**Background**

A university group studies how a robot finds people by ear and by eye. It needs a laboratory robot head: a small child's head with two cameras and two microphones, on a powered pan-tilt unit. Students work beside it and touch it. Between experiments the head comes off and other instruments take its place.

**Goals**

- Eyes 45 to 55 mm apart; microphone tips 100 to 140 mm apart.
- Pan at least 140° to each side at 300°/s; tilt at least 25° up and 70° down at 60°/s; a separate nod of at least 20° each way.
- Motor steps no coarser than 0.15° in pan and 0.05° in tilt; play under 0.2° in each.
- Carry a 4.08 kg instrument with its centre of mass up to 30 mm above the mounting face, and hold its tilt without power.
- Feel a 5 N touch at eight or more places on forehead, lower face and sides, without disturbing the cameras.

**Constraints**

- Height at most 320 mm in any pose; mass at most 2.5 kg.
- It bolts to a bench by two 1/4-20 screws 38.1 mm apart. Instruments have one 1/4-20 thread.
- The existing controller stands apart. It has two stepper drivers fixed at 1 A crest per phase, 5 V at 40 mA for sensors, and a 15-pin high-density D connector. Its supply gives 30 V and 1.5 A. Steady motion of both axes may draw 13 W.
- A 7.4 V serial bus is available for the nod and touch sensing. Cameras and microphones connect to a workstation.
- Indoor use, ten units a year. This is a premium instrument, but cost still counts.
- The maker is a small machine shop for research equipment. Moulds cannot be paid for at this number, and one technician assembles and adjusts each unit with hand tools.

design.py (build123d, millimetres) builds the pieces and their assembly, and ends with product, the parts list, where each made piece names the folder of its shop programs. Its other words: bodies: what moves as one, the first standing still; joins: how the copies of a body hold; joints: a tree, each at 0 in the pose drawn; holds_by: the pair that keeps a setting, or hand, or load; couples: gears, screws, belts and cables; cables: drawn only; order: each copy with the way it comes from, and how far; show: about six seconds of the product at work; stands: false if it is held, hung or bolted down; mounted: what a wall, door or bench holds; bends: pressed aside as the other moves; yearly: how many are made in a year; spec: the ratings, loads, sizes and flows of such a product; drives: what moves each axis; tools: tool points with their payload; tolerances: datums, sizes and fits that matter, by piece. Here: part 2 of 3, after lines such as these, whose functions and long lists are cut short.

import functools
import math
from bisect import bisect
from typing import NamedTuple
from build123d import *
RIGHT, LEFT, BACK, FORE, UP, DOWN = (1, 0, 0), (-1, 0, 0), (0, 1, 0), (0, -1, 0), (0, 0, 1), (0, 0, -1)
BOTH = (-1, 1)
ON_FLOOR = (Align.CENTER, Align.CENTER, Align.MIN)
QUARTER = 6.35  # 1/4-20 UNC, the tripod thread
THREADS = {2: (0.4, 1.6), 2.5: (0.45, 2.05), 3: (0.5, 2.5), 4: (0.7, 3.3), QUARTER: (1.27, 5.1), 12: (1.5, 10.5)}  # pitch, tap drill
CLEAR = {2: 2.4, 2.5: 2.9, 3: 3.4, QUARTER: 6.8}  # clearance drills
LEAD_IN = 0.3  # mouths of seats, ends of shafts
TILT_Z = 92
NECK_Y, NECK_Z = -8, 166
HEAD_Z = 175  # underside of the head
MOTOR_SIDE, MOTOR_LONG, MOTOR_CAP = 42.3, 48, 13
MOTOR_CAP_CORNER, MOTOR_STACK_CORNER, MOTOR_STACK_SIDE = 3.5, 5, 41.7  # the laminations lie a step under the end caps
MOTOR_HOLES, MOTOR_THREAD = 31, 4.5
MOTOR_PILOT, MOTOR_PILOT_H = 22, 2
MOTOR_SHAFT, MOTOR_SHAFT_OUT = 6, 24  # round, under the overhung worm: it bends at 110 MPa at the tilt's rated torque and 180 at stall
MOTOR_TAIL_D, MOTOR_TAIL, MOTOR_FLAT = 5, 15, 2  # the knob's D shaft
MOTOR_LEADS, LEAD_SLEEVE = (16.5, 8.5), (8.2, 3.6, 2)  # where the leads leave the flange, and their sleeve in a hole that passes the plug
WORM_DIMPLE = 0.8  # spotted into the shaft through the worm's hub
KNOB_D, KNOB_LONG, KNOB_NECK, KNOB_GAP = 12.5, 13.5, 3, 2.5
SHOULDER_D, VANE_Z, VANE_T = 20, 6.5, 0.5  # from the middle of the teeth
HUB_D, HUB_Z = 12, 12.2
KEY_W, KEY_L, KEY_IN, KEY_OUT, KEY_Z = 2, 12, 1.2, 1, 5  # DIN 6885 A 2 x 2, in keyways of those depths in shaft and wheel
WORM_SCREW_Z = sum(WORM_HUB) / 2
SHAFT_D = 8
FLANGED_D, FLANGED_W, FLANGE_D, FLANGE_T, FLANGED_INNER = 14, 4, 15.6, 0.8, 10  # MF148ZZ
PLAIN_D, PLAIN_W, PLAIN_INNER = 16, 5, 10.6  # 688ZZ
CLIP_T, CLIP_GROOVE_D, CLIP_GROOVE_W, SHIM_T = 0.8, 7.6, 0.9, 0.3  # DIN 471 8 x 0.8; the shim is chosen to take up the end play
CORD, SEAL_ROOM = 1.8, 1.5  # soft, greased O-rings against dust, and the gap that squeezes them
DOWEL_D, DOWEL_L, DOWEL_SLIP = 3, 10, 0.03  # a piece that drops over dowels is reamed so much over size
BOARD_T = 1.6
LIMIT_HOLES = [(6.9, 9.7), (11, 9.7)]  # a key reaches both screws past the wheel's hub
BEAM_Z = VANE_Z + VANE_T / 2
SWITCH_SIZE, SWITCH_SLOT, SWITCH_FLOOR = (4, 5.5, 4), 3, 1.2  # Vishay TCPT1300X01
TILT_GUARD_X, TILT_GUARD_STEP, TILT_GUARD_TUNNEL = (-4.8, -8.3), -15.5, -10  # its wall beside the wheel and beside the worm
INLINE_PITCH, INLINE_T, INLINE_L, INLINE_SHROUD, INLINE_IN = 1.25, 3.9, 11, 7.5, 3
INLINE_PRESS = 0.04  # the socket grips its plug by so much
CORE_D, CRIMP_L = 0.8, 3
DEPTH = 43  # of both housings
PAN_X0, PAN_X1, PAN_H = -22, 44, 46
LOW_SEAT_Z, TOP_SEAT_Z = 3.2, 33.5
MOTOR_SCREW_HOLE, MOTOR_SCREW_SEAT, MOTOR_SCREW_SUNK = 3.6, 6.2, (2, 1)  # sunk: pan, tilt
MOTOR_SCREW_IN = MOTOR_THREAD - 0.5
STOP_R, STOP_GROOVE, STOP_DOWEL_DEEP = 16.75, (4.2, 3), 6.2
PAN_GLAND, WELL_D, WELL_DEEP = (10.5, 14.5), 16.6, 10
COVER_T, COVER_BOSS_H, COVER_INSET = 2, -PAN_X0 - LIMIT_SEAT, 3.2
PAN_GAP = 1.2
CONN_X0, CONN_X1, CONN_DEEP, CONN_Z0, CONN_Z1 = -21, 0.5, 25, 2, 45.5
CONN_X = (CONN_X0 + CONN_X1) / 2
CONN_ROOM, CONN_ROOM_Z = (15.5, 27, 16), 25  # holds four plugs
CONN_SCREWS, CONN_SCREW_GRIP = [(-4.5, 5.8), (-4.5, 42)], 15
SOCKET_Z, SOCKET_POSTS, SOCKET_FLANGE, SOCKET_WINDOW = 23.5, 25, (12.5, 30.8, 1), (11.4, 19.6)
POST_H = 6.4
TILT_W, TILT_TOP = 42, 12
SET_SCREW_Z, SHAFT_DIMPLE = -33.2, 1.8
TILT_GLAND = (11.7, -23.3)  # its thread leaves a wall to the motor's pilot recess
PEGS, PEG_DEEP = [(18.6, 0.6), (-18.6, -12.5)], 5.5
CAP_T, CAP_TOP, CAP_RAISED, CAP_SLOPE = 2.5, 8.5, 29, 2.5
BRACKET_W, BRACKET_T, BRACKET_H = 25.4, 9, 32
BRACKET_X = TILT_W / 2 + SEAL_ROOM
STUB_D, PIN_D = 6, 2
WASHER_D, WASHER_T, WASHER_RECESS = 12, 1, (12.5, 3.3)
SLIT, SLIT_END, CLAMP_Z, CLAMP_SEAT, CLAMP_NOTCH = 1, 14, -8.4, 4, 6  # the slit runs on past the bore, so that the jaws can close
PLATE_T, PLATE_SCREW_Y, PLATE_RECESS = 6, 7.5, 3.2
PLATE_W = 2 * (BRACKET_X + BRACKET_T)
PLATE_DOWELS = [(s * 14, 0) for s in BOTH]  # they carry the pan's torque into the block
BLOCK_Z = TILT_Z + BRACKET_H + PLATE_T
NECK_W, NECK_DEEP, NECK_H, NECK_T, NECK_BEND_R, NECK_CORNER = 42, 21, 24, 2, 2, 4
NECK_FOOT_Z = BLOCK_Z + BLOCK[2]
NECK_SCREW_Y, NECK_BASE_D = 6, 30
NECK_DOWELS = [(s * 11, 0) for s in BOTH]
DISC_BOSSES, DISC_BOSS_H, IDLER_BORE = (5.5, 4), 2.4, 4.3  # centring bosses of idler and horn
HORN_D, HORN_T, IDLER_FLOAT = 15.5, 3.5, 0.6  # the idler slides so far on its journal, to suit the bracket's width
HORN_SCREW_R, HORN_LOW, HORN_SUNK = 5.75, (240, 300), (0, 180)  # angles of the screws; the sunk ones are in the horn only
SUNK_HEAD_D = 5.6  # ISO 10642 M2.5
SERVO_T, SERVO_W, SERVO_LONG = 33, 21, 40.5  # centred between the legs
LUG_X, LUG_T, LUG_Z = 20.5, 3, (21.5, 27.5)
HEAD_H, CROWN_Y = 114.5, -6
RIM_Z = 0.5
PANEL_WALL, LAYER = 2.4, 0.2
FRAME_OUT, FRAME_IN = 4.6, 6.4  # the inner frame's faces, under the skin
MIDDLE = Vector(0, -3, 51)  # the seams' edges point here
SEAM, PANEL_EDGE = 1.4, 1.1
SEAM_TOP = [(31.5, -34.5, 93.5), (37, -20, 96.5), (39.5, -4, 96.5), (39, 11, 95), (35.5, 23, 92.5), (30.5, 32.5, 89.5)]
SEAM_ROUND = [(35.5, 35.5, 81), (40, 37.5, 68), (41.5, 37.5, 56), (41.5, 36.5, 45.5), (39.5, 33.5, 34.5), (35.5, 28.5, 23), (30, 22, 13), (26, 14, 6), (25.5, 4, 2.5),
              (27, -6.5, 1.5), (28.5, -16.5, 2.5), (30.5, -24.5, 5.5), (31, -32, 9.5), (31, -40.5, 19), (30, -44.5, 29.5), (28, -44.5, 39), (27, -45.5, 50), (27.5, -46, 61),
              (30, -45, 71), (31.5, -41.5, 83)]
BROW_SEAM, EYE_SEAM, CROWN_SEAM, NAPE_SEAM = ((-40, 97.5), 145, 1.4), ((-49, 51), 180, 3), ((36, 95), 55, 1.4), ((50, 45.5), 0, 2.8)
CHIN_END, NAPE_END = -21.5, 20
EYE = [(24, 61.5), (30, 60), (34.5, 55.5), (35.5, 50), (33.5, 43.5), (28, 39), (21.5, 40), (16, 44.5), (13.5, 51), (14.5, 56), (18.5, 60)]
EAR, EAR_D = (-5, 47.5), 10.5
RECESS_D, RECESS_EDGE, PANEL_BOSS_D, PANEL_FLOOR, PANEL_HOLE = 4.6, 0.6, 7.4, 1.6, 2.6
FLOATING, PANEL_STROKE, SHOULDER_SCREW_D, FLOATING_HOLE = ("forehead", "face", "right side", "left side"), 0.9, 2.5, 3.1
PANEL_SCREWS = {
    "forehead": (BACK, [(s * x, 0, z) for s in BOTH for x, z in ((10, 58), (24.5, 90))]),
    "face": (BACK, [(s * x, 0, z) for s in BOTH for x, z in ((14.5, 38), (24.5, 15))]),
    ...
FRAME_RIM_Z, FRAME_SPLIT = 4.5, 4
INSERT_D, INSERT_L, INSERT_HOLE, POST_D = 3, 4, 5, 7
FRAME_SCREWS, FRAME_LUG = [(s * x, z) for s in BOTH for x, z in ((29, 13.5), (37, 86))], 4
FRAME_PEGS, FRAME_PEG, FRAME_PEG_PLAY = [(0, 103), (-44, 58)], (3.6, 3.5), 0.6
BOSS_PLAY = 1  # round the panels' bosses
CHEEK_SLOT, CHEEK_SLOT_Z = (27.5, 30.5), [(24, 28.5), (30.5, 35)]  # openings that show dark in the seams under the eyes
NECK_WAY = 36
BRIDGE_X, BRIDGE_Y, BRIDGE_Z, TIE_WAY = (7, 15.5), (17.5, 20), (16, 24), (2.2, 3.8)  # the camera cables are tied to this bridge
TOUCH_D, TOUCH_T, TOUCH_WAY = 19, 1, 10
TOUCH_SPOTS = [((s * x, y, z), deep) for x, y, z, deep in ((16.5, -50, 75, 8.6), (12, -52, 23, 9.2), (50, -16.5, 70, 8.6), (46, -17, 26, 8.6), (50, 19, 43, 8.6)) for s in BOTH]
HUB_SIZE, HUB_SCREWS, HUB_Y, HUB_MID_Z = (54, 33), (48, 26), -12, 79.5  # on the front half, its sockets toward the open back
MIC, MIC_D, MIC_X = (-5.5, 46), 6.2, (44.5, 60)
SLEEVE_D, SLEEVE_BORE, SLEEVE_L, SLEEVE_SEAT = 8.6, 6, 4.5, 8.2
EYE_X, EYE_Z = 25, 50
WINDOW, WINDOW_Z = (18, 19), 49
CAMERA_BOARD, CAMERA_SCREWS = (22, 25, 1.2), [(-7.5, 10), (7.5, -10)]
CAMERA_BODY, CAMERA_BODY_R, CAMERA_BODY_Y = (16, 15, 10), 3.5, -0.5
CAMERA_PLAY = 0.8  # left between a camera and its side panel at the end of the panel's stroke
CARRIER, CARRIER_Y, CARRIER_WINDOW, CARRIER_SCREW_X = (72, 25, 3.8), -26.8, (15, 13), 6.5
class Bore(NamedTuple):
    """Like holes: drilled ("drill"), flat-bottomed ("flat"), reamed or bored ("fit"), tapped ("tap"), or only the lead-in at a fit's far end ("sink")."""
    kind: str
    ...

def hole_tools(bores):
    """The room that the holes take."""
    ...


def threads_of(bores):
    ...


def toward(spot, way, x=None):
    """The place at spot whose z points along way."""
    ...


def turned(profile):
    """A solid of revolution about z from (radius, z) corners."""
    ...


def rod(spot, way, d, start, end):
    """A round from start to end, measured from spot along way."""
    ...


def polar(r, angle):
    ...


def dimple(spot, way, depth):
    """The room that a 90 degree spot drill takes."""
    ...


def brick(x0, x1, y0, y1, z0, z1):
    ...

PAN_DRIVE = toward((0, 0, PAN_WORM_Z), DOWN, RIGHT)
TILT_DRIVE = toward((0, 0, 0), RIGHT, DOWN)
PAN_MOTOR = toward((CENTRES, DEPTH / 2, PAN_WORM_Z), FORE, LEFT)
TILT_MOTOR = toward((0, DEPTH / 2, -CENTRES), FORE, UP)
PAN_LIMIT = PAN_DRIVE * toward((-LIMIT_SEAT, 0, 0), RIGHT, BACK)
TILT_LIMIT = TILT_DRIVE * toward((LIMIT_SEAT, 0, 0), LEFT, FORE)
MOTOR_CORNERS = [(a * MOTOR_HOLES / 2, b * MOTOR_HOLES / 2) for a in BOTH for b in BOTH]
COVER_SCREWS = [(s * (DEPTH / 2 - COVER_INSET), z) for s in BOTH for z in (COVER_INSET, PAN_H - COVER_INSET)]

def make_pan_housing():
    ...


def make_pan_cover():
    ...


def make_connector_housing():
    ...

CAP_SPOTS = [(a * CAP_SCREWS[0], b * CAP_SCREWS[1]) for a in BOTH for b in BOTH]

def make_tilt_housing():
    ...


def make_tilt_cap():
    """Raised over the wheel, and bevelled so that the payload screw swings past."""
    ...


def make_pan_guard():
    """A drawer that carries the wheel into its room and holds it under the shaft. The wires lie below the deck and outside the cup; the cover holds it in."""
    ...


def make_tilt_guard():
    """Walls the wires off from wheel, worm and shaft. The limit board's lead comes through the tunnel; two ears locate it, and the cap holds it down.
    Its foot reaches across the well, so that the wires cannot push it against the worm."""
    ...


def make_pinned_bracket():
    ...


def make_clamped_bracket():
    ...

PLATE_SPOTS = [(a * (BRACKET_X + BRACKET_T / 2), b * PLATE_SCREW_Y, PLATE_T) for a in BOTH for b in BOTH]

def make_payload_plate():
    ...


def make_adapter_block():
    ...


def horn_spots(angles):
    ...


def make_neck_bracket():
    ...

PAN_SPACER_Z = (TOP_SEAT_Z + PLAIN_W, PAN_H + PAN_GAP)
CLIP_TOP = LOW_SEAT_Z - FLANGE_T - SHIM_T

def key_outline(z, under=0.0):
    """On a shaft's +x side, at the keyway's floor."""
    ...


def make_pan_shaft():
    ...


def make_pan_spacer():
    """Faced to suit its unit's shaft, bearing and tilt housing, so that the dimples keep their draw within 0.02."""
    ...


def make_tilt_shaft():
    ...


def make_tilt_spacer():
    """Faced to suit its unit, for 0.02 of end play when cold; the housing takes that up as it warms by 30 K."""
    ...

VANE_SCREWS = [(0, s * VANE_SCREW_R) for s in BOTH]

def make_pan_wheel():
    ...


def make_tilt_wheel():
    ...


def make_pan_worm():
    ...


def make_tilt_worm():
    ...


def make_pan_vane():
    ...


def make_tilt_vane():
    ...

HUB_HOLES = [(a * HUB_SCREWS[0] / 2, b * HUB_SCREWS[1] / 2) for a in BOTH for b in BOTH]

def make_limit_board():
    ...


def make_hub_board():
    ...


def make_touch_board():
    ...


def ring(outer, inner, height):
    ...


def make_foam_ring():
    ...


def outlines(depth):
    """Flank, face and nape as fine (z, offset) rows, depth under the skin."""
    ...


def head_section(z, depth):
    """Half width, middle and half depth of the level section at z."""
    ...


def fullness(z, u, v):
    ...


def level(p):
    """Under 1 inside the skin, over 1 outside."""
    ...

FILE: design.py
def on_skin(inside, way):
    """Where a line from inside the head comes out, and the skin's normal there."""
    near, far = 0, HEAD_H
    for _ in range(24):
        step = (near + far) / 2
        near, far = (step, far) if level(inside + way * step) < 1 else (near, step)
    p = inside + way * near
    return p, Vector(*[level(p + Vector(a) * 0.2) - level(p - Vector(a) * 0.2) for a in (RIGHT, BACK, UP)]).normalized()


@functools.cache
def head_body(depth, bottom):
    """The head's form, depth under the skin, lofted through level sections from bottom up."""
    flank = [z for z, _ in outlines(depth)[0]]
    first, rings, count = bisect(flank, bottom), [], 28
    for z in [bottom, *[flank[round(first + (196 - first) * k / 19)] for k in range(1, 20)]]:
        half, middle, deep = head_section(z, depth)
        ways = [(math.sin(a), math.cos(a)) for a in (2 * math.pi * k / count for k in range(count))]
        points = [Vector(half * u / fullness(z, u, v), middle + deep * v / fullness(z, u, v), z) for u, v in ways]
        rings.append(Wire([Edge.make_spline(points, periodic=True, parameters=list(range(count + 1)))]))
    return Solid.make_loft(rings)


@functools.cache
def panel_seats():
    """Each panel screw: its panel, the way it goes in, and where the panel's boss stands on the frame, in whole layers."""
    seats = []
    for name, (way, spots) in PANEL_SCREWS.items():
        for spot in spots:
            p, normal = on_skin(Vector(spot), -Vector(way))
            lean = math.acos(-normal.dot(Vector(way)))
            deep = max(5, (PANEL_WALL + 0.6) / math.cos(lean) + PANEL_BOSS_D / 2 * math.tan(lean))
            along = p.dot(Vector(way))
            seats.append((name, way, p + Vector(way) * (LAYER * round((along + deep) / LAYER) - along)))
    return seats


def post_seats():
    """Where each panel screw meets the frame, and the way it goes in: a floating panel's boss stands its stroke above the post."""
    return [(seat + Vector(way) * PANEL_STROKE * (name in FLOATING), way) for name, way, seat in panel_seats()]


@functools.cache
def touch_seats():
    """Each touch board's seat in the frame, and the way it looks."""
    found = [(*on_skin(MIDDLE, (Vector(spot) - MIDDLE).normalized()), deep) for spot, deep in TOUCH_SPOTS]
    return [(p - normal * deep, normal) for p, normal, deep in found]


# ---- Panels

def side_cone(gap):
    """The cone from the head's middle through the seam round the left side panel, widened by gap at the skin."""
    def spread(point, x):
        ray = Vector(point) - MIDDLE
        across = Vector(0, ray.Y, ray.Z)
        return MIDDLE + (Vector(1, 0, 0) + across.normalized() * math.tan(math.atan2(across.length, ray.X) + gap / ray.length)) * x
    with BuildPart() as cone:
        for x in (6, 60):
            with BuildLine(mode=Mode.PRIVATE) as seam:
                Spline([spread(p, x) for p in SEAM_TOP])
                Spline([spread(p, x) for p in (SEAM_TOP[-1], *SEAM_ROUND, SEAM_TOP[0])])
            add(Face(seam.wire()))
        loft(ruled=True)
    return cone.part.solid()


def eye_opening(side):
    with BuildPart() as eye:
        with BuildSketch(Plane.XZ.offset(25)):
            with BuildLine():
                Spline([(side * x, z) for x, z in EYE], periodic=True)
            make_face()
        extrude(amount=40, dir=FORE)
    return eye.part


@functools.cache
def shell():
    """All panels as one, with their screw bosses and the eyes."""
    bosses = [rod(seat, way, PANEL_BOSS_D, -25, 0) for _, way, seat in panel_seats()]
    fixed, floating = (turned([(0, -25), (RECESS_D / 2, -25), (RECESS_D / 2, -PANEL_FLOOR), (d / 2, -PANEL_FLOOR), (d / 2, 1), (0, 1)]) for d in (PANEL_HOLE, FLOATING_HOLE))
    recesses = [toward(seat, way) * (floating if name in FLOATING else fixed) for name, way, seat in panel_seats()]
    room = head_body(PANEL_WALL, RIM_Z - 1).cut(*bosses)
    return head_body(0, RIM_Z).cut(room).cut(*recesses, *[eye_opening(s) for s in BOTH])


@functools.cache
def middle_band():
    cone = side_cone(SEAM / 2)
    return shell().cut(cone, cone.mirror(Plane.YZ))


def seam_line(seam, side):
    """Two corners, inside and outside the head, along one edge of a seam across it."""
    (y, z), slope, gap = seam
    along, across = Vector(polar(1, math.radians(slope))), Vector(polar(side * gap / 2, math.radians(slope + 90)))
    return [(p.X, p.Y) for p in (Vector(y, z) + across + along * reach for reach in (-35, 25))]


def outer_faces(panel):
    middles = [(face, face.position_at(0.5, 0.5) - MIDDLE) for face in panel.faces() if face.area > 1000]
    return [face for face, ray in middles if ray.length > (on_skin(MIDDLE, ray.normalized())[0] - MIDDLE).length - PANEL_WALL / 2]


def rim(panel):
    """The edges round a panel's outer face."""
    edges = [edge for face in outer_faces(panel) for edge in face.outer_wire().edges()]
    return [edge for edge in edges if sum(edge.is_same(other) for other in edges) == 1]


def mouths(panel):
    """The edges round its screws' recesses."""
    return [edge for face in outer_faces(panel) for wire in face.inner_wires() if wire.length < 2 * math.pi * RECESS_D for edge in wire.edges()]


def band_panel(corners):
    """The part of the middle band that lies within corners (y, z)."""
    with BuildPart() as panel:
        with BuildSketch(Plane.YZ):
            Polygon(*corners, align=None)
        extrude(amount=60, both=True)
        add(middle_band(), mode=Mode.INTERSECT)
        fillet(rim(panel), PANEL_EDGE)
        fillet(mouths(panel), RECESS_EDGE)
    return panel.part


def make_forehead_panel():
    return band_panel([*seam_line(BROW_SEAM, 1), (-75, HEAD_H), *seam_line(EYE_SEAM, -1)[::-1]])


def make_face_panel():
    inner, outer = seam_line(EYE_SEAM, 1)
    return band_panel([(CHIN_END, inner[1]), outer, (outer[0], -5), (CHIN_END, -5)])


def make_crown_panel():
    return band_panel([*seam_line(CROWN_SEAM, 1), *seam_line(BROW_SEAM, -1)[::-1]])


def make_upper_rear_panel():
    return band_panel([*seam_line(NAPE_SEAM, 1), (75, HEAD_H), *seam_line(CROWN_SEAM, -1)[::-1]])


def make_lower_rear_panel():
    inner, outer = seam_line(NAPE_SEAM, -1)
    return band_panel([(NAPE_END, inner[1]), (NAPE_END, -5), (outer[0], -5), outer])


def camera_relief():
    """Behind the eye's rim, so that a pressed side panel lands on its posts and not on the camera's focusing unit"""
    with BuildPart() as relief:
        with BuildSketch(Plane.XZ.offset(-CARRIER_Y)):
            with Locations((EYE_X + PANEL_STROKE, WINDOW_Z + CAMERA_BODY_Y)):
                RectangleRounded(*[size + 2 * CAMERA_PLAY for size in CAMERA_BODY[:2]], CAMERA_BODY_R + CAMERA_PLAY)
        extrude(amount=BODY_FRONT + CAMERA_PLAY)
        fillet(relief.faces().sort_by(Axis.Y)[0].edges(), CAMERA_PLAY)
    return relief.part


@functools.cache
def make_left_side_panel():
    with BuildPart() as panel:
        add(shell())
        add(side_cone(-SEAM / 2), mode=Mode.INTERSECT)
        with BuildSketch(Plane.YZ):
            with Locations(EAR):
                Circle(EAR_D / 2)
        extrude(amount=60, mode=Mode.SUBTRACT)
        fillet(rim(panel), PANEL_EDGE)
        fillet(mouths(panel), RECESS_EDGE)
        add(camera_relief(), mode=Mode.SUBTRACT)
    return panel.part


def make_right_side_panel():
    with BuildPart() as panel:
        add(make_left_side_panel())
        mirror(about=Plane.YZ, mode=Mode.REPLACE)
    return panel.part


# ---- Inner frame: a second shell in two halves, which shows through the seams

SERVO_FRONT = NECK_Y - SERVO_W / 2
LUG_SPOTS = [(s * LUG_X, SERVO_FRONT, NECK_Z - HEAD_Z + z) for s in BOTH for z in LUG_Z]
CARRIER_SPOTS = [(s * CARRIER_SCREW_X, CARRIER_Y - CAMERA_BOARD[2], WINDOW_Z) for s in BOTH]
HUB_SPOTS = [(x, HUB_Y, HUB_MID_Z + z) for x, z in HUB_HOLES]
SPLIT_SPOTS = [(x, FRAME_SPLIT, z) for x, z in FRAME_SCREWS]
TIE_Z = sum(BRIDGE_Z) / 2


def insert_seats():
    """Every heat-set insert's mouth, and the way it is pressed in."""
    return [*post_seats(), *[(Vector(p), FORE) for p in (*LUG_SPOTS, *CARRIER_SPOTS, *SPLIT_SPOTS, *HUB_SPOTS)]]


def camera_window(side):
    with BuildPart() as window:
        with BuildSketch(Plane.XZ.offset(-CARRIER_Y)):
            with Locations((side * EYE_X, WINDOW_Z)):
                RectangleRounded(*WINDOW, 4)
        extrude(amount=25)
    return window.part


@functools.cache
def frame():
    seats, touch = post_seats(), touch_seats()
    low, high = LUG_SPOTS[0][2] - 3.5, LUG_SPOTS[1][2] + 3
    room = head_body(FRAME_IN, FRAME_RIM_Z - 1).cut(
        *[rod(seat, way, PANEL_BOSS_D + BOSS_PLAY + 2.8, -25, INSERT_HOLE + 1) for seat, way in seats],
        *[rod(seat, normal, TOUCH_D + 3.6, -1.6, 15) for seat, normal in touch])
    room = room.cut(
        *[brick(s * (LUG_X + 6.5) - 10, s * (LUG_X + 6.5) + 10, -50, SERVO_FRONT, low, high) for s in BOTH],  # rails for the servo's lugs
        brick(-CARRIER_SCREW_X - 4, CARRIER_SCREW_X + 4, -55, CARRIER_SPOTS[0][1], WINDOW_Z - 5, WINDOW_Z + 5),  # pad for the camera carrier
        brick(*BRIDGE_X, BRIDGE_Y[0], 45, *BRIDGE_Z),
        *[rod(p, FORE, POST_D, 0, 40) for p in HUB_SPOTS],
        *[rod(p, BACK, POST_D + 2, -INSERT_HOLE - 1, FRAME_LUG) for p in SPLIT_SPOTS],
        *[rod((x, FRAME_SPLIT, z), BACK, POST_D + 2, -INSERT_HOLE - 1, INSERT_HOLE + 1) for x, z in FRAME_PEGS],
        *[rod((s * MIC_X[0], *MIC), (s, 0, 0), SLEEVE_D + 3.6, -1.6, 15) for s in BOTH])
    outside = head_body(FRAME_OUT, FRAME_RIM_Z).cut(room)
    outside = outside.cut(
        *[rod(seat, way, PANEL_BOSS_D + BOSS_PLAY, -25, 0) for seat, way in seats],
        *[rod(seat, normal, TOUCH_D + 0.6, 0, 15) for seat, normal in touch],
        *[rod((s * MIC_X[0], *MIC), (s, 0, 0), SLEEVE_SEAT, 0, 15) for s in BOTH],
        *[camera_window(s) for s in BOTH],
        *[brick(*sorted(s * x for x in CHEEK_SLOT), -55, CARRIER_Y - 8, *span) for s in BOTH for span in CHEEK_SLOT_Z],
        brick(-NECK_WAY / 2, NECK_WAY / 2, SERVO_FRONT - 0.5, NAPE_END + 2, 0, low + 4))
    outside = outside.fuse(*[rod(seat, way, POST_D, 0, INSERT_HOLE + 0.5) for seat, way in seats])
    return outside.cut(
        *[rod(seat, way, INSERT_D, -1, INSERT_HOLE) for seat, way in insert_seats()],
        *[rod(seat, normal, TOUCH_WAY, -4, 1) for seat, normal in touch],
        brick(BRIDGE_X[0] - 0.5, BRIDGE_X[1] + 0.5, BRIDGE_Y[1], BRIDGE_Y[1] + TIE_WAY[0], TIE_Z - TIE_WAY[1] / 2, TIE_Z + TIE_WAY[1] / 2),
        *[rod(p, BACK, PANEL_HOLE, -0.5, FRAME_LUG + 1) for p in SPLIT_SPOTS],
        *[rod(p, BACK, RECESS_D, FRAME_LUG, 30) for p in SPLIT_SPOTS])


def frame_half(keep, play, mode):
    """Two pegs on the front half enter holes in the rear one."""
    r, long = (FRAME_PEG[0] + play) / 2, FRAME_PEG[1] + play
    peg = turned([(0, 0), (r, 0), (r, long - 0.6), (r - 0.6, long), (0, long)])
    with BuildPart() as half:
        add(frame())
        split(bisect_by=Plane.XZ.offset(-FRAME_SPLIT), keep=keep)
        add([toward((x, FRAME_SPLIT, z), BACK) * peg for x, z in FRAME_PEGS], mode=mode)
    return half.part


def make_front_frame():
    return frame_half(Keep.TOP, 0, Mode.ADD)


def make_rear_frame():
    return frame_half(Keep.BOTTOM, FRAME_PEG_PLAY, Mode.SUBTRACT)


# The carrier's z looks forward, its y up. The rib in the middle sets the cameras' spacing.
RIB_W = 2 * EYE_X - CAMERA_BOARD[0] - 0.1
CARRIER_HOLES = [
    Bore("tap", 2, CARRIER[2], DOWN, [(s * EYE_X + x, y, 0) for s in BOTH for x, y in CAMERA_SCREWS], True),
    Bore("drill", CLEAR[2], CARRIER[2] + CAMERA_BOARD[2], DOWN, [(s * CARRIER_SCREW_X, 0, CAMERA_BOARD[2]) for s in BOTH], True),
]


def carrier_outline():
    with BuildSketch() as outline:
        RectangleRounded(*CARRIER[:2], 2)
    return outline.sketch


def carrier_windows():
    with BuildSketch() as windows:
        with GridLocations(2 * EYE_X, 0, 2, 1):
            RectangleRounded(*CARRIER_WINDOW, 3.2)
    return windows.sketch


def make_camera_carrier():
    with BuildPart() as carrier:
        extrude(carrier_outline(), -CARRIER[2])
        Box(RIB_W, CARRIER[1], CAMERA_BOARD[2], align=ON_FLOOR)
        extrude(carrier_windows(), CARRIER[2], dir=DOWN, mode=Mode.SUBTRACT)
        add(hole_tools(CARRIER_HOLES), mode=Mode.SUBTRACT)
    return carrier.part


# ---- Bought: fasteners, bearings and seals

def hexagon(across):
    with BuildSketch() as flats:
        RegularPolygon(across / 2, 6, major_radius=False)
    return flats.sketch


def shank(d, length):
    return [(0, -length), (0.38 * d, -length), (d / 2, 0.12 * d - length), (d / 2, 0)]


@functools.cache
def cap_screw(d, length):
    """ISO 4762."""
    head, key = {2: (3.8, 1.5), 2.5: (4.5, 2), 3: (5.5, 2.5)}[d]
    with BuildPart() as screw:
        add(turned([*shank(d, length), (head / 2, 0), (head / 2, 0.9 * d), (head / 2 - 0.08 * d, d), (0, d)]))
        extrude(Pos(Z=d) * hexagon(key), -0.55 * d, mode=Mode.SUBTRACT)
    return screw.part


@functools.cache
def button_screw(d, length):
    """ISO 7380."""
    head, high, key = {2.5: (4.7, 1.4, 1.5), 3: (5.7, 1.65, 2), 4: (7.6, 2.2, 2.5)}[d]
    with BuildPart() as screw:
        with BuildSketch(Plane.XZ):
            with BuildLine():
                Polyline((0.2 * head, high), (0, high), *shank(d, length), (head / 2, 0), (head / 2, 0.15 * high))
                RadiusArc((head / 2, 0.15 * high), (0.2 * head, high), -0.6 * head)
            make_face()
        revolve(axis=Axis.Z)
        extrude(Pos(Z=high) * hexagon(key), -0.6 * high, mode=Mode.SUBTRACT)
    return screw.part


@functools.cache
def pan_screw(length):
    """ISO 7045, M2."""
    with BuildPart() as screw:
        add(turned([*shank(2, length), (2, 0), (2, 0.7), (1.7, 1.25), (1.2, 1.6), (0, 1.6)]))
        with Locations((0, 0, 1.6)):
            Box(2, 0.5, 1.8, mode=Mode.SUBTRACT)
            Box(0.5, 2, 1.8, mode=Mode.SUBTRACT)
    return screw.part


@functools.cache
def set_screw(d, length):
    """ISO 4026."""
    with BuildPart() as screw:
        add(turned([*shank(d, length), (0, 0)]))
        extrude(hexagon(d / 2), -0.39 * length, mode=Mode.SUBTRACT)
    return screw.part


CONE_TIPS = {3: 0.75, 4: 1}


@functools.cache
def cone_screw(d, length):
    """ISO 4027."""
    tip = CONE_TIPS[d] / 2
    with BuildPart() as screw:
        add(turned([(0, -length), (tip, -length), (d / 2, d / 2 - tip - length), (d / 2, 0), (0, 0)]))
        extrude(hexagon(d / 2), -0.39 * length, mode=Mode.SUBTRACT)
    return screw.part


def make_sunk_screw():
    """ISO 10642, M2.5 x 5, from the top of its head."""
    with BuildPart() as screw:
        add(turned([*shank(2.5, 5)[:-1], (1.25, 1.25 - SUNK_HEAD_D / 2), (SUNK_HEAD_D / 2, 0), (0, 0)]))
        extrude(hexagon(1.5), -1.1, mode=Mode.SUBTRACT)
    return screw.part


SHOULDER_L, SHOULDER_THREAD = PANEL_FLOOR + PANEL_STROKE, 3.5


def make_shoulder_screw():
    r = SHOULDER_SCREW_D / 2
    with BuildPart() as screw:
        add(turned([*shank(2, SHOULDER_L + SHOULDER_THREAD)[:-1], (1, -SHOULDER_L), (r, -SHOULDER_L), (r, 0), (2, 0), (2, 1.3), (1.7, 1.6), (0, 1.6)]))
        extrude(Pos(Z=1.6) * hexagon(1.5), -1.1, mode=Mode.SUBTRACT)
    return screw.part


def make_key():
    """In the wheel's frame."""
    with BuildPart() as key:
        extrude(key_outline(KEY_Z), KEY_W, dir=RIGHT)
        chamfer([e for face in key.faces().filter_by(Axis.X) for e in face.edges()], 0.2)
    return key.part


def make_dowel():
    r = DOWEL_D / 2
    return turned([(0, 0), (r - LEAD_IN, 0), (r, LEAD_IN), (r, DOWEL_L - LEAD_IN), (r - LEAD_IN, DOWEL_L), (0, DOWEL_L)])


def spring_pin(d, length):
    """ISO 8752, about its middle."""
    with BuildPart() as pin:
        Cylinder(d / 2, length)
        chamfer(pin.edges().filter_by(GeomType.CIRCLE), 0.1 * d)
        Cylinder(0.3 * d, length, mode=Mode.SUBTRACT)
        Box(0.12 * d, d, length, align=(Align.CENTER, Align.MAX, Align.CENTER), mode=Mode.SUBTRACT)
    return pin.part


def make_insert():
    with BuildPart() as insert:
        Cylinder(INSERT_D / 2, INSERT_L, align=(Align.CENTER, Align.CENTER, Align.MAX))
        Hole(1)
    return insert.part


def make_circlip():
    inner, lug, gap = CLIP_GROOVE_D / 2, 3.2, 1.8
    with BuildPart() as clip:
        with BuildSketch():
            with Locations((0, 0.3)):
                Circle(inner + 1.2)
            Rectangle(gap + 4.8, inner + lug, align=(Align.CENTER, Align.MAX))
            Circle(inner + lug, mode=Mode.INTERSECT)
            Circle(inner, mode=Mode.SUBTRACT)
            Rectangle(gap, inner + 2 * lug, align=(Align.CENTER, Align.MAX), mode=Mode.SUBTRACT)
            with Locations((-2.1, -5.4), (2.1, -5.4)):
                Circle(0.6, mode=Mode.SUBTRACT)
        extrude(amount=CLIP_T)
    return clip.part


def o_ring(bore):
    with BuildPart() as seal:
        Torus((bore + CORD) / 2, CORD / 2)
    return seal.part


def outer_ring(inner, d, width, flange=()):
    """With its balls and sunk shields; a flange lies on z = 0."""
    r, lip = inner / 2 + 0.05, d / 2 - 0.8
    return turned([(r, 0.3), (lip, 0.3), (lip, 0), *(flange or [(d / 2, 0)]), (d / 2, width), (lip, width), (lip, width - 0.3), (r, width - 0.3)])


def make_flanged_outer_ring():
    return outer_ring(FLANGED_INNER, FLANGED_D, FLANGED_W, [(FLANGE_D / 2, 0), (FLANGE_D / 2, FLANGE_T), (FLANGED_D / 2, FLANGE_T)])


def fluted(d, z0, z1, count):
    """Grooves along a round grip."""
    return [rod((*polar(d / 2 + 0.1, 2 * math.pi * (k + 0.5) / count), 0), UP, 1.8 * d / count, z0, z1) for k in range(count)]


THUMB_SHANK, THUMB_COLLAR, THUMB_HEAD = 12.7, (7.8, 2), (11, 4)
THUMB_FLATS = 10  # an open spanner reaches them from the front, and tightens the screw to 2 N m


def make_payload_screw():
    (collar, neck), (head, high) = THUMB_COLLAR, THUMB_HEAD
    with BuildPart() as screw:
        add(turned([*shank(QUARTER, THUMB_SHANK), (collar / 2, 0), (collar / 2, neck), (head / 2 - 0.5, neck), (head / 2, neck + 0.5), (head / 2, neck + high - 0.8), (head / 2 - 0.8, neck + high), (0, neck + high)]))
        add(fluted(head, neck - 1, neck + high + 1, 24), mode=Mode.SUBTRACT)
        Box(THUMB_FLATS, 2 * head, 4 * THUMB_SHANK, mode=Mode.INTERSECT)
    return screw.part


# ---- Bought: motors, glands and plugs

ROTOR_D, ROTOR_Z = 26, (-MOTOR_LONG + 9, -9)

def make_motor_stator():
    with BuildPart() as motor:
        cap, stack = (MOTOR_CAP, MOTOR_SIDE, MOTOR_CAP_CORNER), (MOTOR_LONG - 2 * MOTOR_CAP, MOTOR_STACK_SIDE, MOTOR_STACK_CORNER)
        for top, (long, side, corner) in ((0, cap), (-MOTOR_CAP, stack), (MOTOR_CAP - MOTOR_LONG, cap)):
            with BuildSketch(Plane.XY.offset(top)) as square:
                Rectangle(side, side)
                chamfer(square.vertices(), corner)
                fillet(square.vertices(), 3)
            extrude(amount=-long)
        fillet(motor.faces().sort_by(Axis.Z)[0].edges(), 1.2)
        Cylinder(MOTOR_PILOT / 2, MOTOR_PILOT_H, align=ON_FLOOR)
        add(rod((0, 0, 0), UP, MOTOR_SHAFT + 0.1, ROTOR_Z[0], MOTOR_PILOT_H), mode=Mode.SUBTRACT)
        add(rod((0, 0, 0), UP, MOTOR_TAIL_D + 0.1, -MOTOR_LONG, ROTOR_Z[0]), mode=Mode.SUBTRACT)
        add(rod((0, 0, 0), UP, ROTOR_D + 0.4, ROTOR_Z[0] - 0.1, ROTOR_Z[1] + 0.1), mode=Mode.SUBTRACT)
        with Locations(*MOTOR_CORNERS):
            Hole(1.5, MOTOR_THREAD)
        with Locations(MOTOR_LEADS):
            Hole(1.8, 2)
        with Locations(*[(x, y, -MOTOR_LONG) for x, y in MOTOR_CORNERS]):  # the case screws' heads lie in these
            Cylinder(2.8, 2.4, mode=Mode.SUBTRACT)
    return motor.part


def make_motor_rotor():
    tail = -MOTOR_LONG - MOTOR_TAIL
    with BuildPart() as rotor:
        add([rod((0, 0, 0), UP, MOTOR_TAIL_D - 0.02, tail, ROTOR_Z[0]), rod((0, 0, 0), UP, MOTOR_SHAFT - 0.02, ROTOR_Z[0], MOTOR_SHAFT_OUT)])
        chamfer([rotor.edges().filter_by(GeomType.CIRCLE).sort_by(Axis.Z)[k] for k in (0, -1)], LEAD_IN)
        add(rod((0, 0, 0), UP, ROTOR_D, *ROTOR_Z))
        add(brick(-5, 5, MOTOR_FLAT, 5, tail, -MOTOR_LONG - 2), mode=Mode.SUBTRACT)
        add(dimple((MOTOR_SHAFT / 2, 0, DEPTH / 2 + WORM_SCREW_Z), LEFT, WORM_DIMPLE + CONE_TIPS[3] / 2), mode=Mode.SUBTRACT)
    return rotor.part


KNOB_SCREW_Z = KNOB_NECK + 3.5


def make_knob():
    r, end = KNOB_D / 2, KNOB_NECK + KNOB_LONG
    with BuildPart() as knob:
        add(turned([(0, 0), (r - 1.5, 0), (r - 1.5, KNOB_NECK), (r, KNOB_NECK), (r - 0.2, end), (0, end)]))
        fillet(knob.faces().sort_by(Axis.Z)[-1].edges(), 1.5)
        add(fluted(KNOB_D, KNOB_NECK - 1, end, 14), mode=Mode.SUBTRACT)
        add(rod((0, 0, 0), UP, MOTOR_TAIL_D, 0, MOTOR_TAIL - KNOB_GAP), mode=Mode.SUBTRACT)
        add(rod((0, 0, KNOB_SCREW_Z), RIGHT, 3, 0, r), mode=Mode.SUBTRACT)
    return knob.part


GLAND_H, GLAND_THREAD, GLAND_AF, LINK_CABLE_D = 19, 7, 15, 6


def make_gland():
    with BuildPart() as gland:
        extrude(hexagon(GLAND_AF), 3)
        extrude(Pos(Z=6) * hexagon(GLAND_AF), GLAND_H - 6)
        with BuildSketch(Plane.XZ):  # chamfers the hexagons and rounds the dome
            with BuildLine():
                Polyline((4.2, GLAND_H), (0, GLAND_H), (0, 0), (8.7, 0), (8.7, 2.3), (7.5, 3), (7.4, 6), (8.5, 7), (8.5, 12.5))
                RadiusArc((8.5, 12.5), (4.2, GLAND_H), -7.5)
            make_face()
        revolve(axis=Axis.Z, mode=Mode.INTERSECT)
        add(rod((0, 0, 0), UP, 12, -GLAND_THREAD, 6))
        add(rod((0, 0, 0), UP, LINK_CABLE_D + 0.1, -GLAND_THREAD, GLAND_H), mode=Mode.SUBTRACT)
    return gland.part


def d_shape(width, length):
    with BuildSketch() as shape:
        Trapezoid(length, width, 80, rotation=90)
        fillet(shape.vertices(), 2.4)
    return shape.sketch


POST_SPOTS = [(0, s * SOCKET_POSTS / 2) for s in BOTH]
HOOD_Z = (SOCKET_FLANGE[2] + POST_H, 33, 46.5, 62.5)  # the plug's face, shoulders, waist and end


def make_socket():
    with BuildPart() as socket:
        with BuildSketch():
            RectangleRounded(*SOCKET_FLANGE[:2], 1)
            with Locations(*POST_SPOTS):
                Circle(1.6, mode=Mode.SUBTRACT)
        extrude(amount=SOCKET_FLANGE[2])
        extrude(d_shape(7.9, 17), HOOD_Z[0] - 0.5, dir=UP)
        extrude(d_shape(10.6, 19), 5, dir=DOWN)
        with Locations((0, 0, -5)):  # the contacts' crimp barrels
            with GridLocations(2, 2.3, 3, 5):
                Cylinder(0.55, 3, align=(Align.CENTER, Align.CENTER, Align.MAX))
    return socket.part


def make_jack_post():
    with BuildPart() as post:
        extrude(hexagon(4.8), POST_H)
        add(turned([*shank(3, 5.5), (0, 0)]))
        with Locations((0, 0, POST_H)):
            Hole(1.5, 5)
    return post.part


def make_plug_shell():
    with BuildPart() as shell_:
        extrude(Pos(Z=HOOD_Z[0]) * d_shape(9, 18.2), POST_H - 0.4, dir=DOWN)
        extrude(d_shape(8, 17.1), HOOD_Z[0] - 0.4, dir=UP, mode=Mode.SUBTRACT)
    return shell_.part


def make_plug_hood():
    face, shoulders, waist, end = HOOD_Z
    with BuildPart() as hood:
        for size, top in (((12, 33.5, 2.5), shoulders), ((16, 17, 2), waist)):
            with BuildSketch(Plane.XY.offset(face)):
                RectangleRounded(*size)
            extrude(amount=top - face)
        ribs = [(r, waist + 3.8 * k + dz) for k in range(1, 4) for r, dz in ((6.5, 0), (5.6, 0), (5.6, 1), (6.5, 1))]
        add(turned([(0, waist), (6.5, waist), *ribs, (6.2, end), (0, end)]))
        add([rod((*p, 0), UP, 3.2, 0, end) for p in POST_SPOTS], mode=Mode.SUBTRACT)
    return hood.part


PLUG_SCREW_L = HOOD_Z[1] - HOOD_Z[0] + 4


def make_plug_screw():
    with BuildPart() as screw:
        add(turned([*shank(3, PLUG_SCREW_L), (2.9, 0), (2.9, 8), (2.4, 23), (0, 23)]))
        add(fluted(5.6, 8, 24, 8), mode=Mode.SUBTRACT)
    return screw.part


FERRITE_D, FERRITE_L, USB_D = 14, 28, 3.4


def make_ferrite():
    with BuildPart() as sleeve:
        Cylinder(FERRITE_D / 2, FERRITE_L)
        fillet(sleeve.edges().filter_by(GeomType.CIRCLE), 1.8)
        Hole(USB_D / 2)
    return sleeve.part


TIE_W, TIE_T, TIE_HEAD = 2.5, 1, (5, 3.6, 4.7)


def make_cable_tie():
    """Drawn round the bridge and both camera cables, its head in front of them."""
    width, front = BRIDGE_X[1] - BRIDGE_X[0], BRIDGE_Y[0] - USB_D
    with BuildPart() as tie:
        with BuildSketch():
            with Locations((BRIDGE_X[0], front)):
                inside = Rectangle(width, BRIDGE_Y[1] - front, align=Align.MIN)
            offset(amount=TIE_T)
            add(inside, mode=Mode.SUBTRACT)
        extrude(amount=TIE_W / 2, both=True)
        with Locations((sum(BRIDGE_X) / 2, front, 0)):
            Box(*TIE_HEAD, align=(Align.CENTER, Align.MAX, Align.CENTER))
    return tie.part


BUS_PLUG, WIRE_D = (2.8, 7.8, 10), 1.3


def make_bus_plug():
    with BuildPart() as plug:
        Box(*BUS_PLUG, align=ON_FLOOR)
        with GridLocations(0, 2.5, 1, 3):
            Cylinder(WIRE_D / 2, 4, align=ON_FLOOR, mode=Mode.SUBTRACT)
            with Locations((0, 0, BUS_PLUG[2])):
                Box(1.2, 1.2, 8, mode=Mode.SUBTRACT)
        with Locations((BUS_PLUG[0] / 2, 2.5, 3)):  # key
            Box(1, 0.8, 7, align=ON_FLOOR)
    return plug.part


def inline_width(pins):
    return INLINE_PITCH * pins + 1.75


def inline_plug(pins, under=0.0):
    """It enters the socket from +z, with a rib as its key."""
    with BuildPart() as plug:
        with Locations((0, 0, INLINE_SHROUD - INLINE_IN)):
            Box(inline_width(pins) - 1 - under, INLINE_T - 1.4 - under, INLINE_L - INLINE_SHROUD + INLINE_IN, align=ON_FLOOR)
            with Locations((INLINE_PITCH, 0)):
                Box(0.6, INLINE_T / 2 - 0.3, INLINE_L - INLINE_SHROUD + INLINE_IN, align=(Align.CENTER, Align.MIN, Align.MIN))
        with Locations((0, 0, INLINE_L)):
            with GridLocations(INLINE_PITCH, 0, pins, 1):
                Hole(CORE_D / 2, CRIMP_L)
    return plug.part


def inline_socket(pins):
    with BuildPart() as socket:
        Box(inline_width(pins), INLINE_T, INLINE_SHROUD, align=ON_FLOOR)
        add(inline_plug(pins, INLINE_PRESS), mode=Mode.SUBTRACT)
        with GridLocations(INLINE_PITCH, 0, pins, 1):
            Cylinder(CORE_D / 2, CRIMP_L, align=ON_FLOOR, mode=Mode.SUBTRACT)
    return socket.part


def make_optical_switch():
    with BuildPart() as switch:
        Box(*SWITCH_SIZE, align=ON_FLOOR)
        with Locations((0, 0, SWITCH_FLOOR)):
            Box(SWITCH_SIZE[0], SWITCH_SLOT, SWITCH_SIZE[2], align=ON_FLOOR, mode=Mode.SUBTRACT)
    return switch.part


# ---- Bought: neck servo (about the neck axis), cameras and microphones

HORN_X = NECK_W / 2 - NECK_T
DISC_ROOM, JOURNAL_D = HORN_X - SERVO_T / 2, 7


def make_servo_case():
    top = SERVO_LONG - SERVO_W / 2
    with BuildPart() as case:
        with BuildSketch(Plane.YZ):
            Circle(SERVO_W / 2)
            Rectangle(SERVO_W, top, align=(Align.CENTER, Align.MIN))
        extrude(amount=SERVO_T / 2, both=True)
        add(brick(-LUG_X - 3, LUG_X + 3, -SERVO_W / 2, LUG_T - SERVO_W / 2, LUG_Z[0] - 3, top))
        add([rod((s * LUG_X, 0, z), FORE, CLEAR[2], 0, SERVO_W) for s in BOTH for z in LUG_Z], mode=Mode.SUBTRACT)
        add([rod((s * SERVO_T / 2, 0, 0), RIGHT, JOURNAL_D + 0.06, -6 - IDLER_FLOAT, 6 + IDLER_FLOAT) for s in BOTH], mode=Mode.SUBTRACT)
        add([rod((s * HORN_X, 0, 0), (-s, 0, 0), HORN_D + 0.5, 0, HORN_T + gap) for s, gap in zip(BOTH, (IDLER_FLOAT, 0.1))], mode=Mode.SUBTRACT)
    return case.part


def servo_disc(boss, angles, bore):
    """Horn or idler: z runs inward from the bracket, y up."""
    r, lead = boss / 2, 0.5
    with BuildPart() as disc:
        add(turned([(0, -DISC_BOSS_H), (r - LEAD_IN, -DISC_BOSS_H), (r, LEAD_IN - DISC_BOSS_H), (r, 0), (HORN_D / 2 - lead, 0), (HORN_D / 2, lead), (HORN_D / 2, HORN_T), (0, HORN_T)]))
        Cylinder(JOURNAL_D / 2, DISC_ROOM + 5.9, align=ON_FLOOR)
        add([rod((*p, 0), UP, 2.5, 0, HORN_T) for p in horn_spots(angles)], mode=Mode.SUBTRACT)
        add(rod((0, 0, -DISC_BOSS_H), UP, *bore), mode=Mode.SUBTRACT)
    return disc.part


def make_servo_horn():
    """Four M2.5 hold 4 N m by friction at 1.2 kN each, and the sunk ones' cones leave no play."""
    return servo_disc(DISC_BOSSES[1], HORN_LOW + HORN_SUNK, (2, 0, 1))


def make_servo_idler():
    """Its hollow boss leads the wires through the bracket."""
    return servo_disc(DISC_BOSSES[0], HORN_LOW, (IDLER_BORE, 0, 15))


LENS_Y, LENS_D = EYE_Z - WINDOW_Z, 4.5
BODY_FRONT = CAMERA_BOARD[2] + CAMERA_BODY[2]


def make_camera_module():
    with BuildPart() as camera:
        with BuildSketch():
            RectangleRounded(*CAMERA_BOARD[:2], 1.5)
            with Locations(*CAMERA_SCREWS):
                Circle(1.1, mode=Mode.SUBTRACT)
        extrude(amount=CAMERA_BOARD[2])
        with BuildSketch():  # the focusing unit
            with Locations((0, CAMERA_BODY_Y)):
                RectangleRounded(*CAMERA_BODY[:2], CAMERA_BODY_R)
        extrude(amount=BODY_FRONT)
        with Locations((0, LENS_Y, BODY_FRONT)):
            Cone(5, 4.4, 1.5, align=ON_FLOOR)
            Cylinder(LENS_D / 2, 1.5, align=ON_FLOOR, mode=Mode.SUBTRACT)
        Box(8, 5, 3, align=(Align.CENTER, Align.CENTER, Align.MAX))  # the cable's socket
    return camera.part


def make_camera_lens():
    with BuildPart() as lens:
        Cylinder(LENS_D / 2, 1.2, align=ON_FLOOR)
        fillet(lens.faces().sort_by(Axis.Z)[-1].edges(), 0.8)
    return lens.part


def make_camera_lamp():
    with BuildPart() as lamp:
        Box(9, 1.7, 3, align=(Align.CENTER, Align.MIN, Align.MAX))
        fillet(lamp.edges().filter_by(Axis.Z).group_by(Axis.Y)[-1], 1.2)
    return lamp.part


def make_microphone():
    long = MIC_X[1] - MIC_X[0]
    with BuildPart() as capsule:
        Cylinder(MIC_D / 2, long, align=ON_FLOOR)
        fillet(capsule.faces().sort_by(Axis.Z)[-1].edges(), 1.3)
        with Locations((0, 0, long)):
            Hole(0.8, 1)
    return capsule.part


# ---- Places

TILT, HEAD, NECK = Pos(Z=TILT_Z), Pos(Z=HEAD_Z), Pos(0, NECK_Y, NECK_Z)
DRIVES, MOTORS = [PAN_DRIVE, TILT * TILT_DRIVE], [PAN_MOTOR, TILT * TILT_MOTOR]
MOTOR_SCREW_L = [DEPTH - sunk + MOTOR_SCREW_IN for sunk in MOTOR_SCREW_SUNK]
WORMS = [m * Pos(Z=DEPTH / 2) for m in MOTORS]
KNOBS = [m * toward((0, 0, -MOTOR_LONG - KNOB_GAP), DOWN, BACK) for m in MOTORS]
LIMITS = [PAN_LIMIT, TILT * TILT_LIMIT]
FLANGED = [Pos(Z=LOW_SEAT_Z - FLANGE_T), *[TILT * toward((s * (TILT_W / 2 + FLANGE_T), 0, 0), (-s, 0, 0)) for s in BOTH]]
GLANDS = [toward((PAN_X0 - COVER_T, *PAN_GLAND), LEFT, BACK), TILT * toward((-TILT_W / 2, *TILT_GLAND), LEFT, BACK)]
SOCKET = toward((CONN_X, DEPTH / 2 + CONN_DEEP, SOCKET_Z), BACK, RIGHT)
CARRIER_PLACE = HEAD * toward((0, CARRIER_Y, WINDOW_Z), FORE, RIGHT)
CAMERAS = [CARRIER_PLACE * Pos(X=s * EYE_X) for s in BOTH]
HUB = HEAD * toward((0, HUB_Y, HUB_MID_Z), BACK, LEFT)
TOUCHES = [HEAD * toward(seat, normal) for seat, normal in touch_seats()]
MICS = [HEAD * toward((s * MIC_X[0], *MIC), (s, 0, 0)) for s in BOTH]
DISCS = [NECK * toward((s * HORN_X, 0, 0), (-s, 0, 0), (0, -s, 0)) for s in BOTH]  # idler, horn
FERRITES = [toward((28, 53, 99.5), (0.25, 0.41, -0.88)), toward((28.5, 36, 99.5), (0.3, 0.3, -0.9))]
BUS_PLUGS = [toward((x, 26, z), (-0.4, -0.65, -0.65), (0.85, 0, -0.523)) for x, z in ((-47, 84.5), (-51, 87))]
# Upright pairs of socket and plug: two in the connector housing for the pan axis, two there for the link cable, and two behind the tilt guard
INLINE_Z, INLINE_ROWS, BAY_Y, BAY_Z = 22, (26, 30.3), 11, -5
BAY_X = [TILT_GUARD_X[0] - inline_width(pins) / 2 for pins in (4, 3)]
MOTOR_PLUGS, SENSOR_PLUGS = (
    [*[toward((CONN_X + side * (CONN_ROOM[0] - inline_width(pins)) / 2, y, INLINE_Z + INLINE_L), DOWN, RIGHT) for y in INLINE_ROWS], TILT * bay]
    for side, pins, bay in ((1, 4, Pos(BAY_X[0], BAY_Y, BAY_Z)), (-1, 3, toward((BAY_X[1], -BAY_Y, BAY_Z + INLINE_L), DOWN, RIGHT))))


def driven(spot, way):
    """The place of a screw whose head bears at spot and that goes in along way."""
    return toward(spot, -Vector(way))


if __name__ == "__main__":
    dowel, insert, gland, knob, ferrite, bus_plug = make_dowel(), make_insert(), make_gland(), make_knob(), make_ferrite(), make_bus_plug()
    stator, rotor, limit_board, switch = make_motor_stator(), make_motor_rotor(), make_limit_board(), make_optical_switch()
    flanged_outer, flanged_inner = make_flanged_outer_ring(), ring(FLANGED_INNER, SHAFT_D, FLANGED_W)
    key, tilt_seal, jack_post, plug_screw = make_key(), o_ring(16), make_jack_post(), make_plug_screw()
    camera, lens, lamp, microphone, sleeve = make_camera_module(), make_camera_lens(), make_camera_lamp(), make_microphone(), ring(SLEEVE_D, SLEEVE_BORE, SLEEVE_L)
    touch_board, foam_ring, sunk_screw, shoulder_screw = make_touch_board(), make_foam_ring(), make_sunk_screw(), make_shoulder_screw()
    motor_socket, motor_plug, sensor_socket, sensor_plug = inline_socket(4), inline_plug(4), inline_socket(3), inline_plug(3)
    assembly = Compound(children=[
        Location() * make_pan_housing(),  # Pan housing-1
        Pos(X=PAN_X0) * make_pan_cover(),  # Pan cover-1
        *[driven((PAN_X0 - COVER_T, y, z), RIGHT) * cap_screw(2.5, 6) for y, z in COVER_SCREWS],  # Cover screw
        Pos(Y=DEPTH / 2) * make_connector_housing(),  # Connector housing-1
        *[driven((x, DEPTH / 2 + CONN_SCREW_GRIP, z), FORE) * cap_screw(2.5, 20) for x, z in CONN_SCREWS],  # Connector screw
        SOCKET * make_socket(),  # Socket-1
        *[SOCKET * Pos(*p, SOCKET_FLANGE[2]) * jack_post for p in POST_SPOTS],  # Jack post
        SOCKET * make_plug_shell(),  # Plug shell-1
        SOCKET * make_plug_hood(),  # Plug hood-1
        *[SOCKET * Pos(*p, HOOD_Z[1]) * plug_screw for p in POST_SPOTS],  # Plug screw
        *[place * gland for place in GLANDS],  # Gland
        *[place * stator for place in MOTORS],  # Motor stator
        *[place * rotor for place in MOTORS],  # Motor rotor
        *[MOTORS[0] * Pos(*p, DEPTH - MOTOR_SCREW_SUNK[0]) * button_screw(3, MOTOR_SCREW_L[0]) for p in MOTOR_CORNERS],  # Pan motor screw
        *[MOTORS[1] * Pos(*p, DEPTH - MOTOR_SCREW_SUNK[1]) * button_screw(3, MOTOR_SCREW_L[1]) for p in MOTOR_CORNERS],  # Tilt motor screw
        *[place * Pos(*MOTOR_LEADS) * ring(*LEAD_SLEEVE) for place in MOTORS],  # Lead sleeve
        *[place * motor_socket for place in MOTOR_PLUGS],  # Motor socket
        *[place * motor_plug for place in MOTOR_PLUGS],  # Motor plug
        *[place * sensor_socket for place in SENSOR_PLUGS],  # Sensor socket
        *[place * sensor_plug for place in SENSOR_PLUGS],  # Sensor plug
        Location() * make_pan_guard(),  # Pan guard-1
        TILT * make_tilt_guard(),  # Tilt guard-1
        *[place * knob for place in KNOBS],  # Knob
        *[place * driven((MOTOR_FLAT + 4, 0, KNOB_SCREW_Z), LEFT) * set_screw(3, 4) for place in KNOBS],  # Knob screw
        WORMS[0] * make_pan_worm(),  # Pan worm-1
        WORMS[1] * make_tilt_worm(),  # Tilt worm-1
        *[place * driven((MOTOR_SHAFT / 2 - WORM_DIMPLE + 4, 0, WORM_SCREW_Z), LEFT) * cone_screw(3, 4) for place in WORMS],  # Worm screw
        DRIVES[0] * make_pan_wheel(),  # Pan wheel-1
        DRIVES[1] * make_tilt_wheel(),  # Tilt wheel-1
        *[place * key for place in DRIVES],  # Wheel key
        DRIVES[0] * Pos(Z=VANE_Z) * make_pan_vane(),  # Pan vane-1
        DRIVES[1] * Pos(Z=VANE_Z) * make_tilt_vane(),  # Tilt vane-1
        *[place * Pos(*p, VANE_Z + VANE_T) * cap_screw(2, 4) for place in DRIVES for p in VANE_SCREWS],  # Vane screw
        *[place * limit_board for place in LIMITS],  # Limit board
        *[place * Pos(0, BEAM_Z, BOARD_T) * switch for place in LIMITS],  # Optical switch
        *[place * Pos(*p, BOARD_T) * cap_screw(2, 5) for place in LIMITS for p in LIMIT_HOLES],  # Limit board screw
        Location() * make_pan_shaft(),  # Pan shaft-1
        Pos(Z=PAN_SPACER_Z[0]) * make_pan_spacer(),  # Pan spacer-1
        Pos(Z=TOP_SEAT_Z) * outer_ring(PLAIN_INNER, PLAIN_D, PLAIN_W),  # Plain bearing outer-1
        Pos(Z=TOP_SEAT_Z) * ring(PLAIN_INNER, SHAFT_D, PLAIN_W),  # Plain bearing inner-1
        *[place * flanged_outer for place in FLANGED],  # Flanged bearing outer
        *[place * flanged_inner for place in FLANGED],  # Flanged bearing inner
        Pos(Z=CLIP_TOP) * ring(FLANGED_INNER, SHAFT_D + 0.05, SHIM_T),  # Shim-1
        Pos(Z=CLIP_TOP - CLIP_T) * make_circlip(),  # Circlip-1
        Pos(Z=PAN_H + PAN_GAP - SEAL_ROOM / 2) * o_ring(18),  # Pan seal-1
        Pos(0, STOP_R, PAN_H - STOP_DOWEL_DEEP) * dowel,  # Stop dowel-1
        Pos(0, -STOP_R, PAN_H + PAN_GAP + 0.2) * dowel,  # Stop dowel-2
        TILT * make_tilt_housing(),  # Tilt housing-1
        *[TILT * driven((s * (SHAFT_D / 2 - SHAFT_DIMPLE + CONE_TIPS[4] / 2 + 8), 0, SET_SCREW_Z), (-s, 0, 0)) * cone_screw(4, 8) for s in BOTH],  # Pan set screw
        *[TILT * toward((PEG_DEEP - TILT_W / 2, y, z), LEFT) * dowel for y, z in PEGS],  # Stop peg
        TILT * Pos(Z=TILT_TOP) * make_tilt_cap(),  # Tilt cap-1
        *[TILT * Pos(x, y, TILT_TOP + CAP_T) * cap_screw(2.5, 8) for x, y in CAP_SPOTS],  # Cap screw
        DRIVES[1] * make_tilt_shaft(),  # Tilt shaft-1
        DRIVES[1] * Pos(Z=HUB_Z) * make_tilt_spacer(),  # Tilt spacer-1
        *[TILT * toward((s * (TILT_W + SEAL_ROOM) / 2, 0, 0), RIGHT) * tilt_seal for s in BOTH],  # Tilt seal
        TILT * Pos(X=-BRACKET_X) * Rot(Z=180) * make_pinned_bracket(),  # Pinned bracket-1
        TILT * toward((-BRACKET_X - BRACKET_T / 2, 0, 0), BACK) * spring_pin(PIN_D, 16),  # Bracket pin-1
        TILT * Pos(X=BRACKET_X) * make_clamped_bracket(),  # Clamped bracket-1
        TILT * driven((BRACKET_X + BRACKET_T / 2, -CLAMP_SEAT, CLAMP_Z), BACK) * cap_screw(3, 10),  # Clamp screw-1
        TILT * toward((PLATE_W / 2 - WASHER_RECESS[1], 0, 0), RIGHT) * ring(WASHER_D, 4.3, WASHER_T),  # Preload washer-1
        TILT * driven((PLATE_W / 2 - WASHER_RECESS[1] + WASHER_T, 0, 0), LEFT) * button_screw(4, 8),  # Preload screw-1
        TILT * Pos(Z=BRACKET_H) * make_payload_plate(),  # Payload plate-1
        *[TILT * Pos(x, y, BRACKET_H + z - PLATE_RECESS) * cap_screw(3, 10) for x, y, z in PLATE_SPOTS],  # Plate screw
        TILT * driven((0, 0, BRACKET_H), UP) * make_payload_screw(),  # Payload screw-1
        Pos(Z=BLOCK_Z) * make_adapter_block(),  # Adapter block-1
        *[Pos(*p, BLOCK_Z - DOWEL_L / 2) * dowel for p in PLATE_DOWELS],  # Block dowel
        *[Pos(x, NECK_Y + y, NECK_FOOT_Z + NECK_T - DOWEL_L) * dowel for x, y in NECK_DOWELS],  # Neck dowel
        Pos(0, NECK_Y, NECK_FOOT_Z) * make_neck_bracket(),  # Neck bracket-1
        *[Pos(0, NECK_Y + s * NECK_SCREW_Y, NECK_FOOT_Z + NECK_T) * cap_screw(2.5, 6) for s in BOTH],  # Neck screw
        NECK * make_servo_case(),  # Servo case-1
        DISCS[0] * make_servo_idler(),  # Servo idler-1
        DISCS[1] * make_servo_horn(),  # Servo horn-1
        *[place * driven((*p, -NECK_T), UP) * button_screw(2.5, 5) for place in DISCS for p in horn_spots(HORN_LOW)],  # Horn screw
        *[DISCS[1] * driven((*p, -NECK_T), UP) * sunk_screw for p in horn_spots(HORN_SUNK)],  # Sunk horn screw
        HEAD * make_front_frame(),  # Front frame-1
        HEAD * make_rear_frame(),  # Rear frame-1
        *[HEAD * driven(seat, way) * insert for seat, way in insert_seats()],  # Insert
        *[HEAD * driven((x, y + FRAME_LUG, z), FORE) * cap_screw(2, 8) for x, y, z in SPLIT_SPOTS],  # Frame screw
        *[HEAD * driven((x, y + LUG_T, z), FORE) * cap_screw(2, 6) for x, y, z in LUG_SPOTS],  # Servo screw
        CARRIER_PLACE * make_camera_carrier(),  # Camera carrier-1
        *[CARRIER_PLACE * driven((s * CARRIER_SCREW_X, 0, -CARRIER[2]), UP) * cap_screw(2, 8) for s in BOTH],  # Carrier screw
        *[place * camera for place in CAMERAS],  # Camera module
        *[place * Pos(0, LENS_Y, BODY_FRONT) * lens for place in CAMERAS],  # Camera lens
        *[place * Pos(0, CAMERA_BODY[1] / 2 + CAMERA_BODY_Y, BODY_FRONT) * lamp for place in CAMERAS],  # Camera lamp
        *[place * Pos(*p, CAMERA_BOARD[2]) * cap_screw(2, 5) for place in CAMERAS for p in CAMERA_SCREWS],  # Camera screw
        HEAD * Pos(Z=TIE_Z) * make_cable_tie(),  # Cable tie-1
        HUB * make_hub_board(),  # Hub board-1
        *[HUB * Pos(*p, BOARD_T) * cap_screw(2, 5) for p in HUB_HOLES],  # Hub screw
        *[place * touch_board for place in TOUCHES],  # Touch board
        *[place * Pos(Z=TOUCH_T) * foam_ring for place in TOUCHES],  # Foam ring
        HEAD * make_forehead_panel(),  # Forehead panel-1
        HEAD * make_face_panel(),  # Face panel-1
        HEAD * make_crown_panel(),  # Crown panel-1
        HEAD * make_upper_rear_panel(),  # Upper rear panel-1
        HEAD * make_lower_rear_panel(),  # Lower rear panel-1
        HEAD * make_right_side_panel(),  # Right side panel-1
        HEAD * make_left_side_panel(),  # Left side panel-1
        *[HEAD * driven(seat - Vector(way) * PANEL_FLOOR, way) * pan_screw(5) for name, way, seat in panel_seats() if name not in FLOATING],  # Panel screw
        *[HEAD * driven(seat - Vector(way) * PANEL_FLOOR, way) * shoulder_screw for name, way, seat in panel_seats() if name in FLOATING],  # Shoulder screw
        *[place * sleeve for place in MICS],  # Microphone sleeve
        *[place * microphone for place in MICS],  # Microphone
        *[place * ferrite for place in FERRITES],  # Ferrite
        *[place * bus_plug for place in BUS_PLUGS],  # Bus plug
    ])


# ---- The product

def many(name, first, last=None):
    """Copies first to last of a piece, or its first so many."""
    return [f"{name}-{k}" for k in (range(first, last + 1) if last else range(1, first + 1))]


def one(*names):
    return [f"{name}-1" for name in names]


def made(name, material, finish, holes=()):
    entry = {"folder": name.lower().replace(" ", "_"), "material": material, "finish": finish}
    return {name: {**entry, "threads": threads_of(holes)} if threads_of(holes) else entry}


def thread(d, start, end, male=False):
    return {"male": male, "d": d, "pitch": THREADS[d][0], "from": list(start), "to": list(end)}


def put(copies, way=None, travel=40):
    return {"put": copies, "from": list(way), "travel": travel} if way else {"put": copies}


def group(name, steps, way, travel):
    return [{"group": name, "steps": steps}, put([f"@{name}"], way, travel)]


ALUMINIUM, ANODISED, IVORY, BLACK = "aluminium 6061-T6", "#161616 anodised", "#e9dfae plastic", "black plastic"
STEPPER = ("NEMA 17 stepper motor 42 x 48, 1.8 deg, 0.59 N m at 2 A, 1.4 ohm, 3 mH, round shaft 6, rear D shaft 5, leads through the flange, "
           "front bearing 626 locked for 450 N of end load and 160 N of side load at 22")
SERVO = "robot servo 40.5 x 21 x 33, 7.4 V serial bus, 4 N m, with horn and floating hollow idler"
CAMERA = "USB autofocus camera module 1080p, 5 V 0.25 A, with blue lamp"
PLUG = "D-sub HD15 plug, moulded on its cable, with thumbscrews"
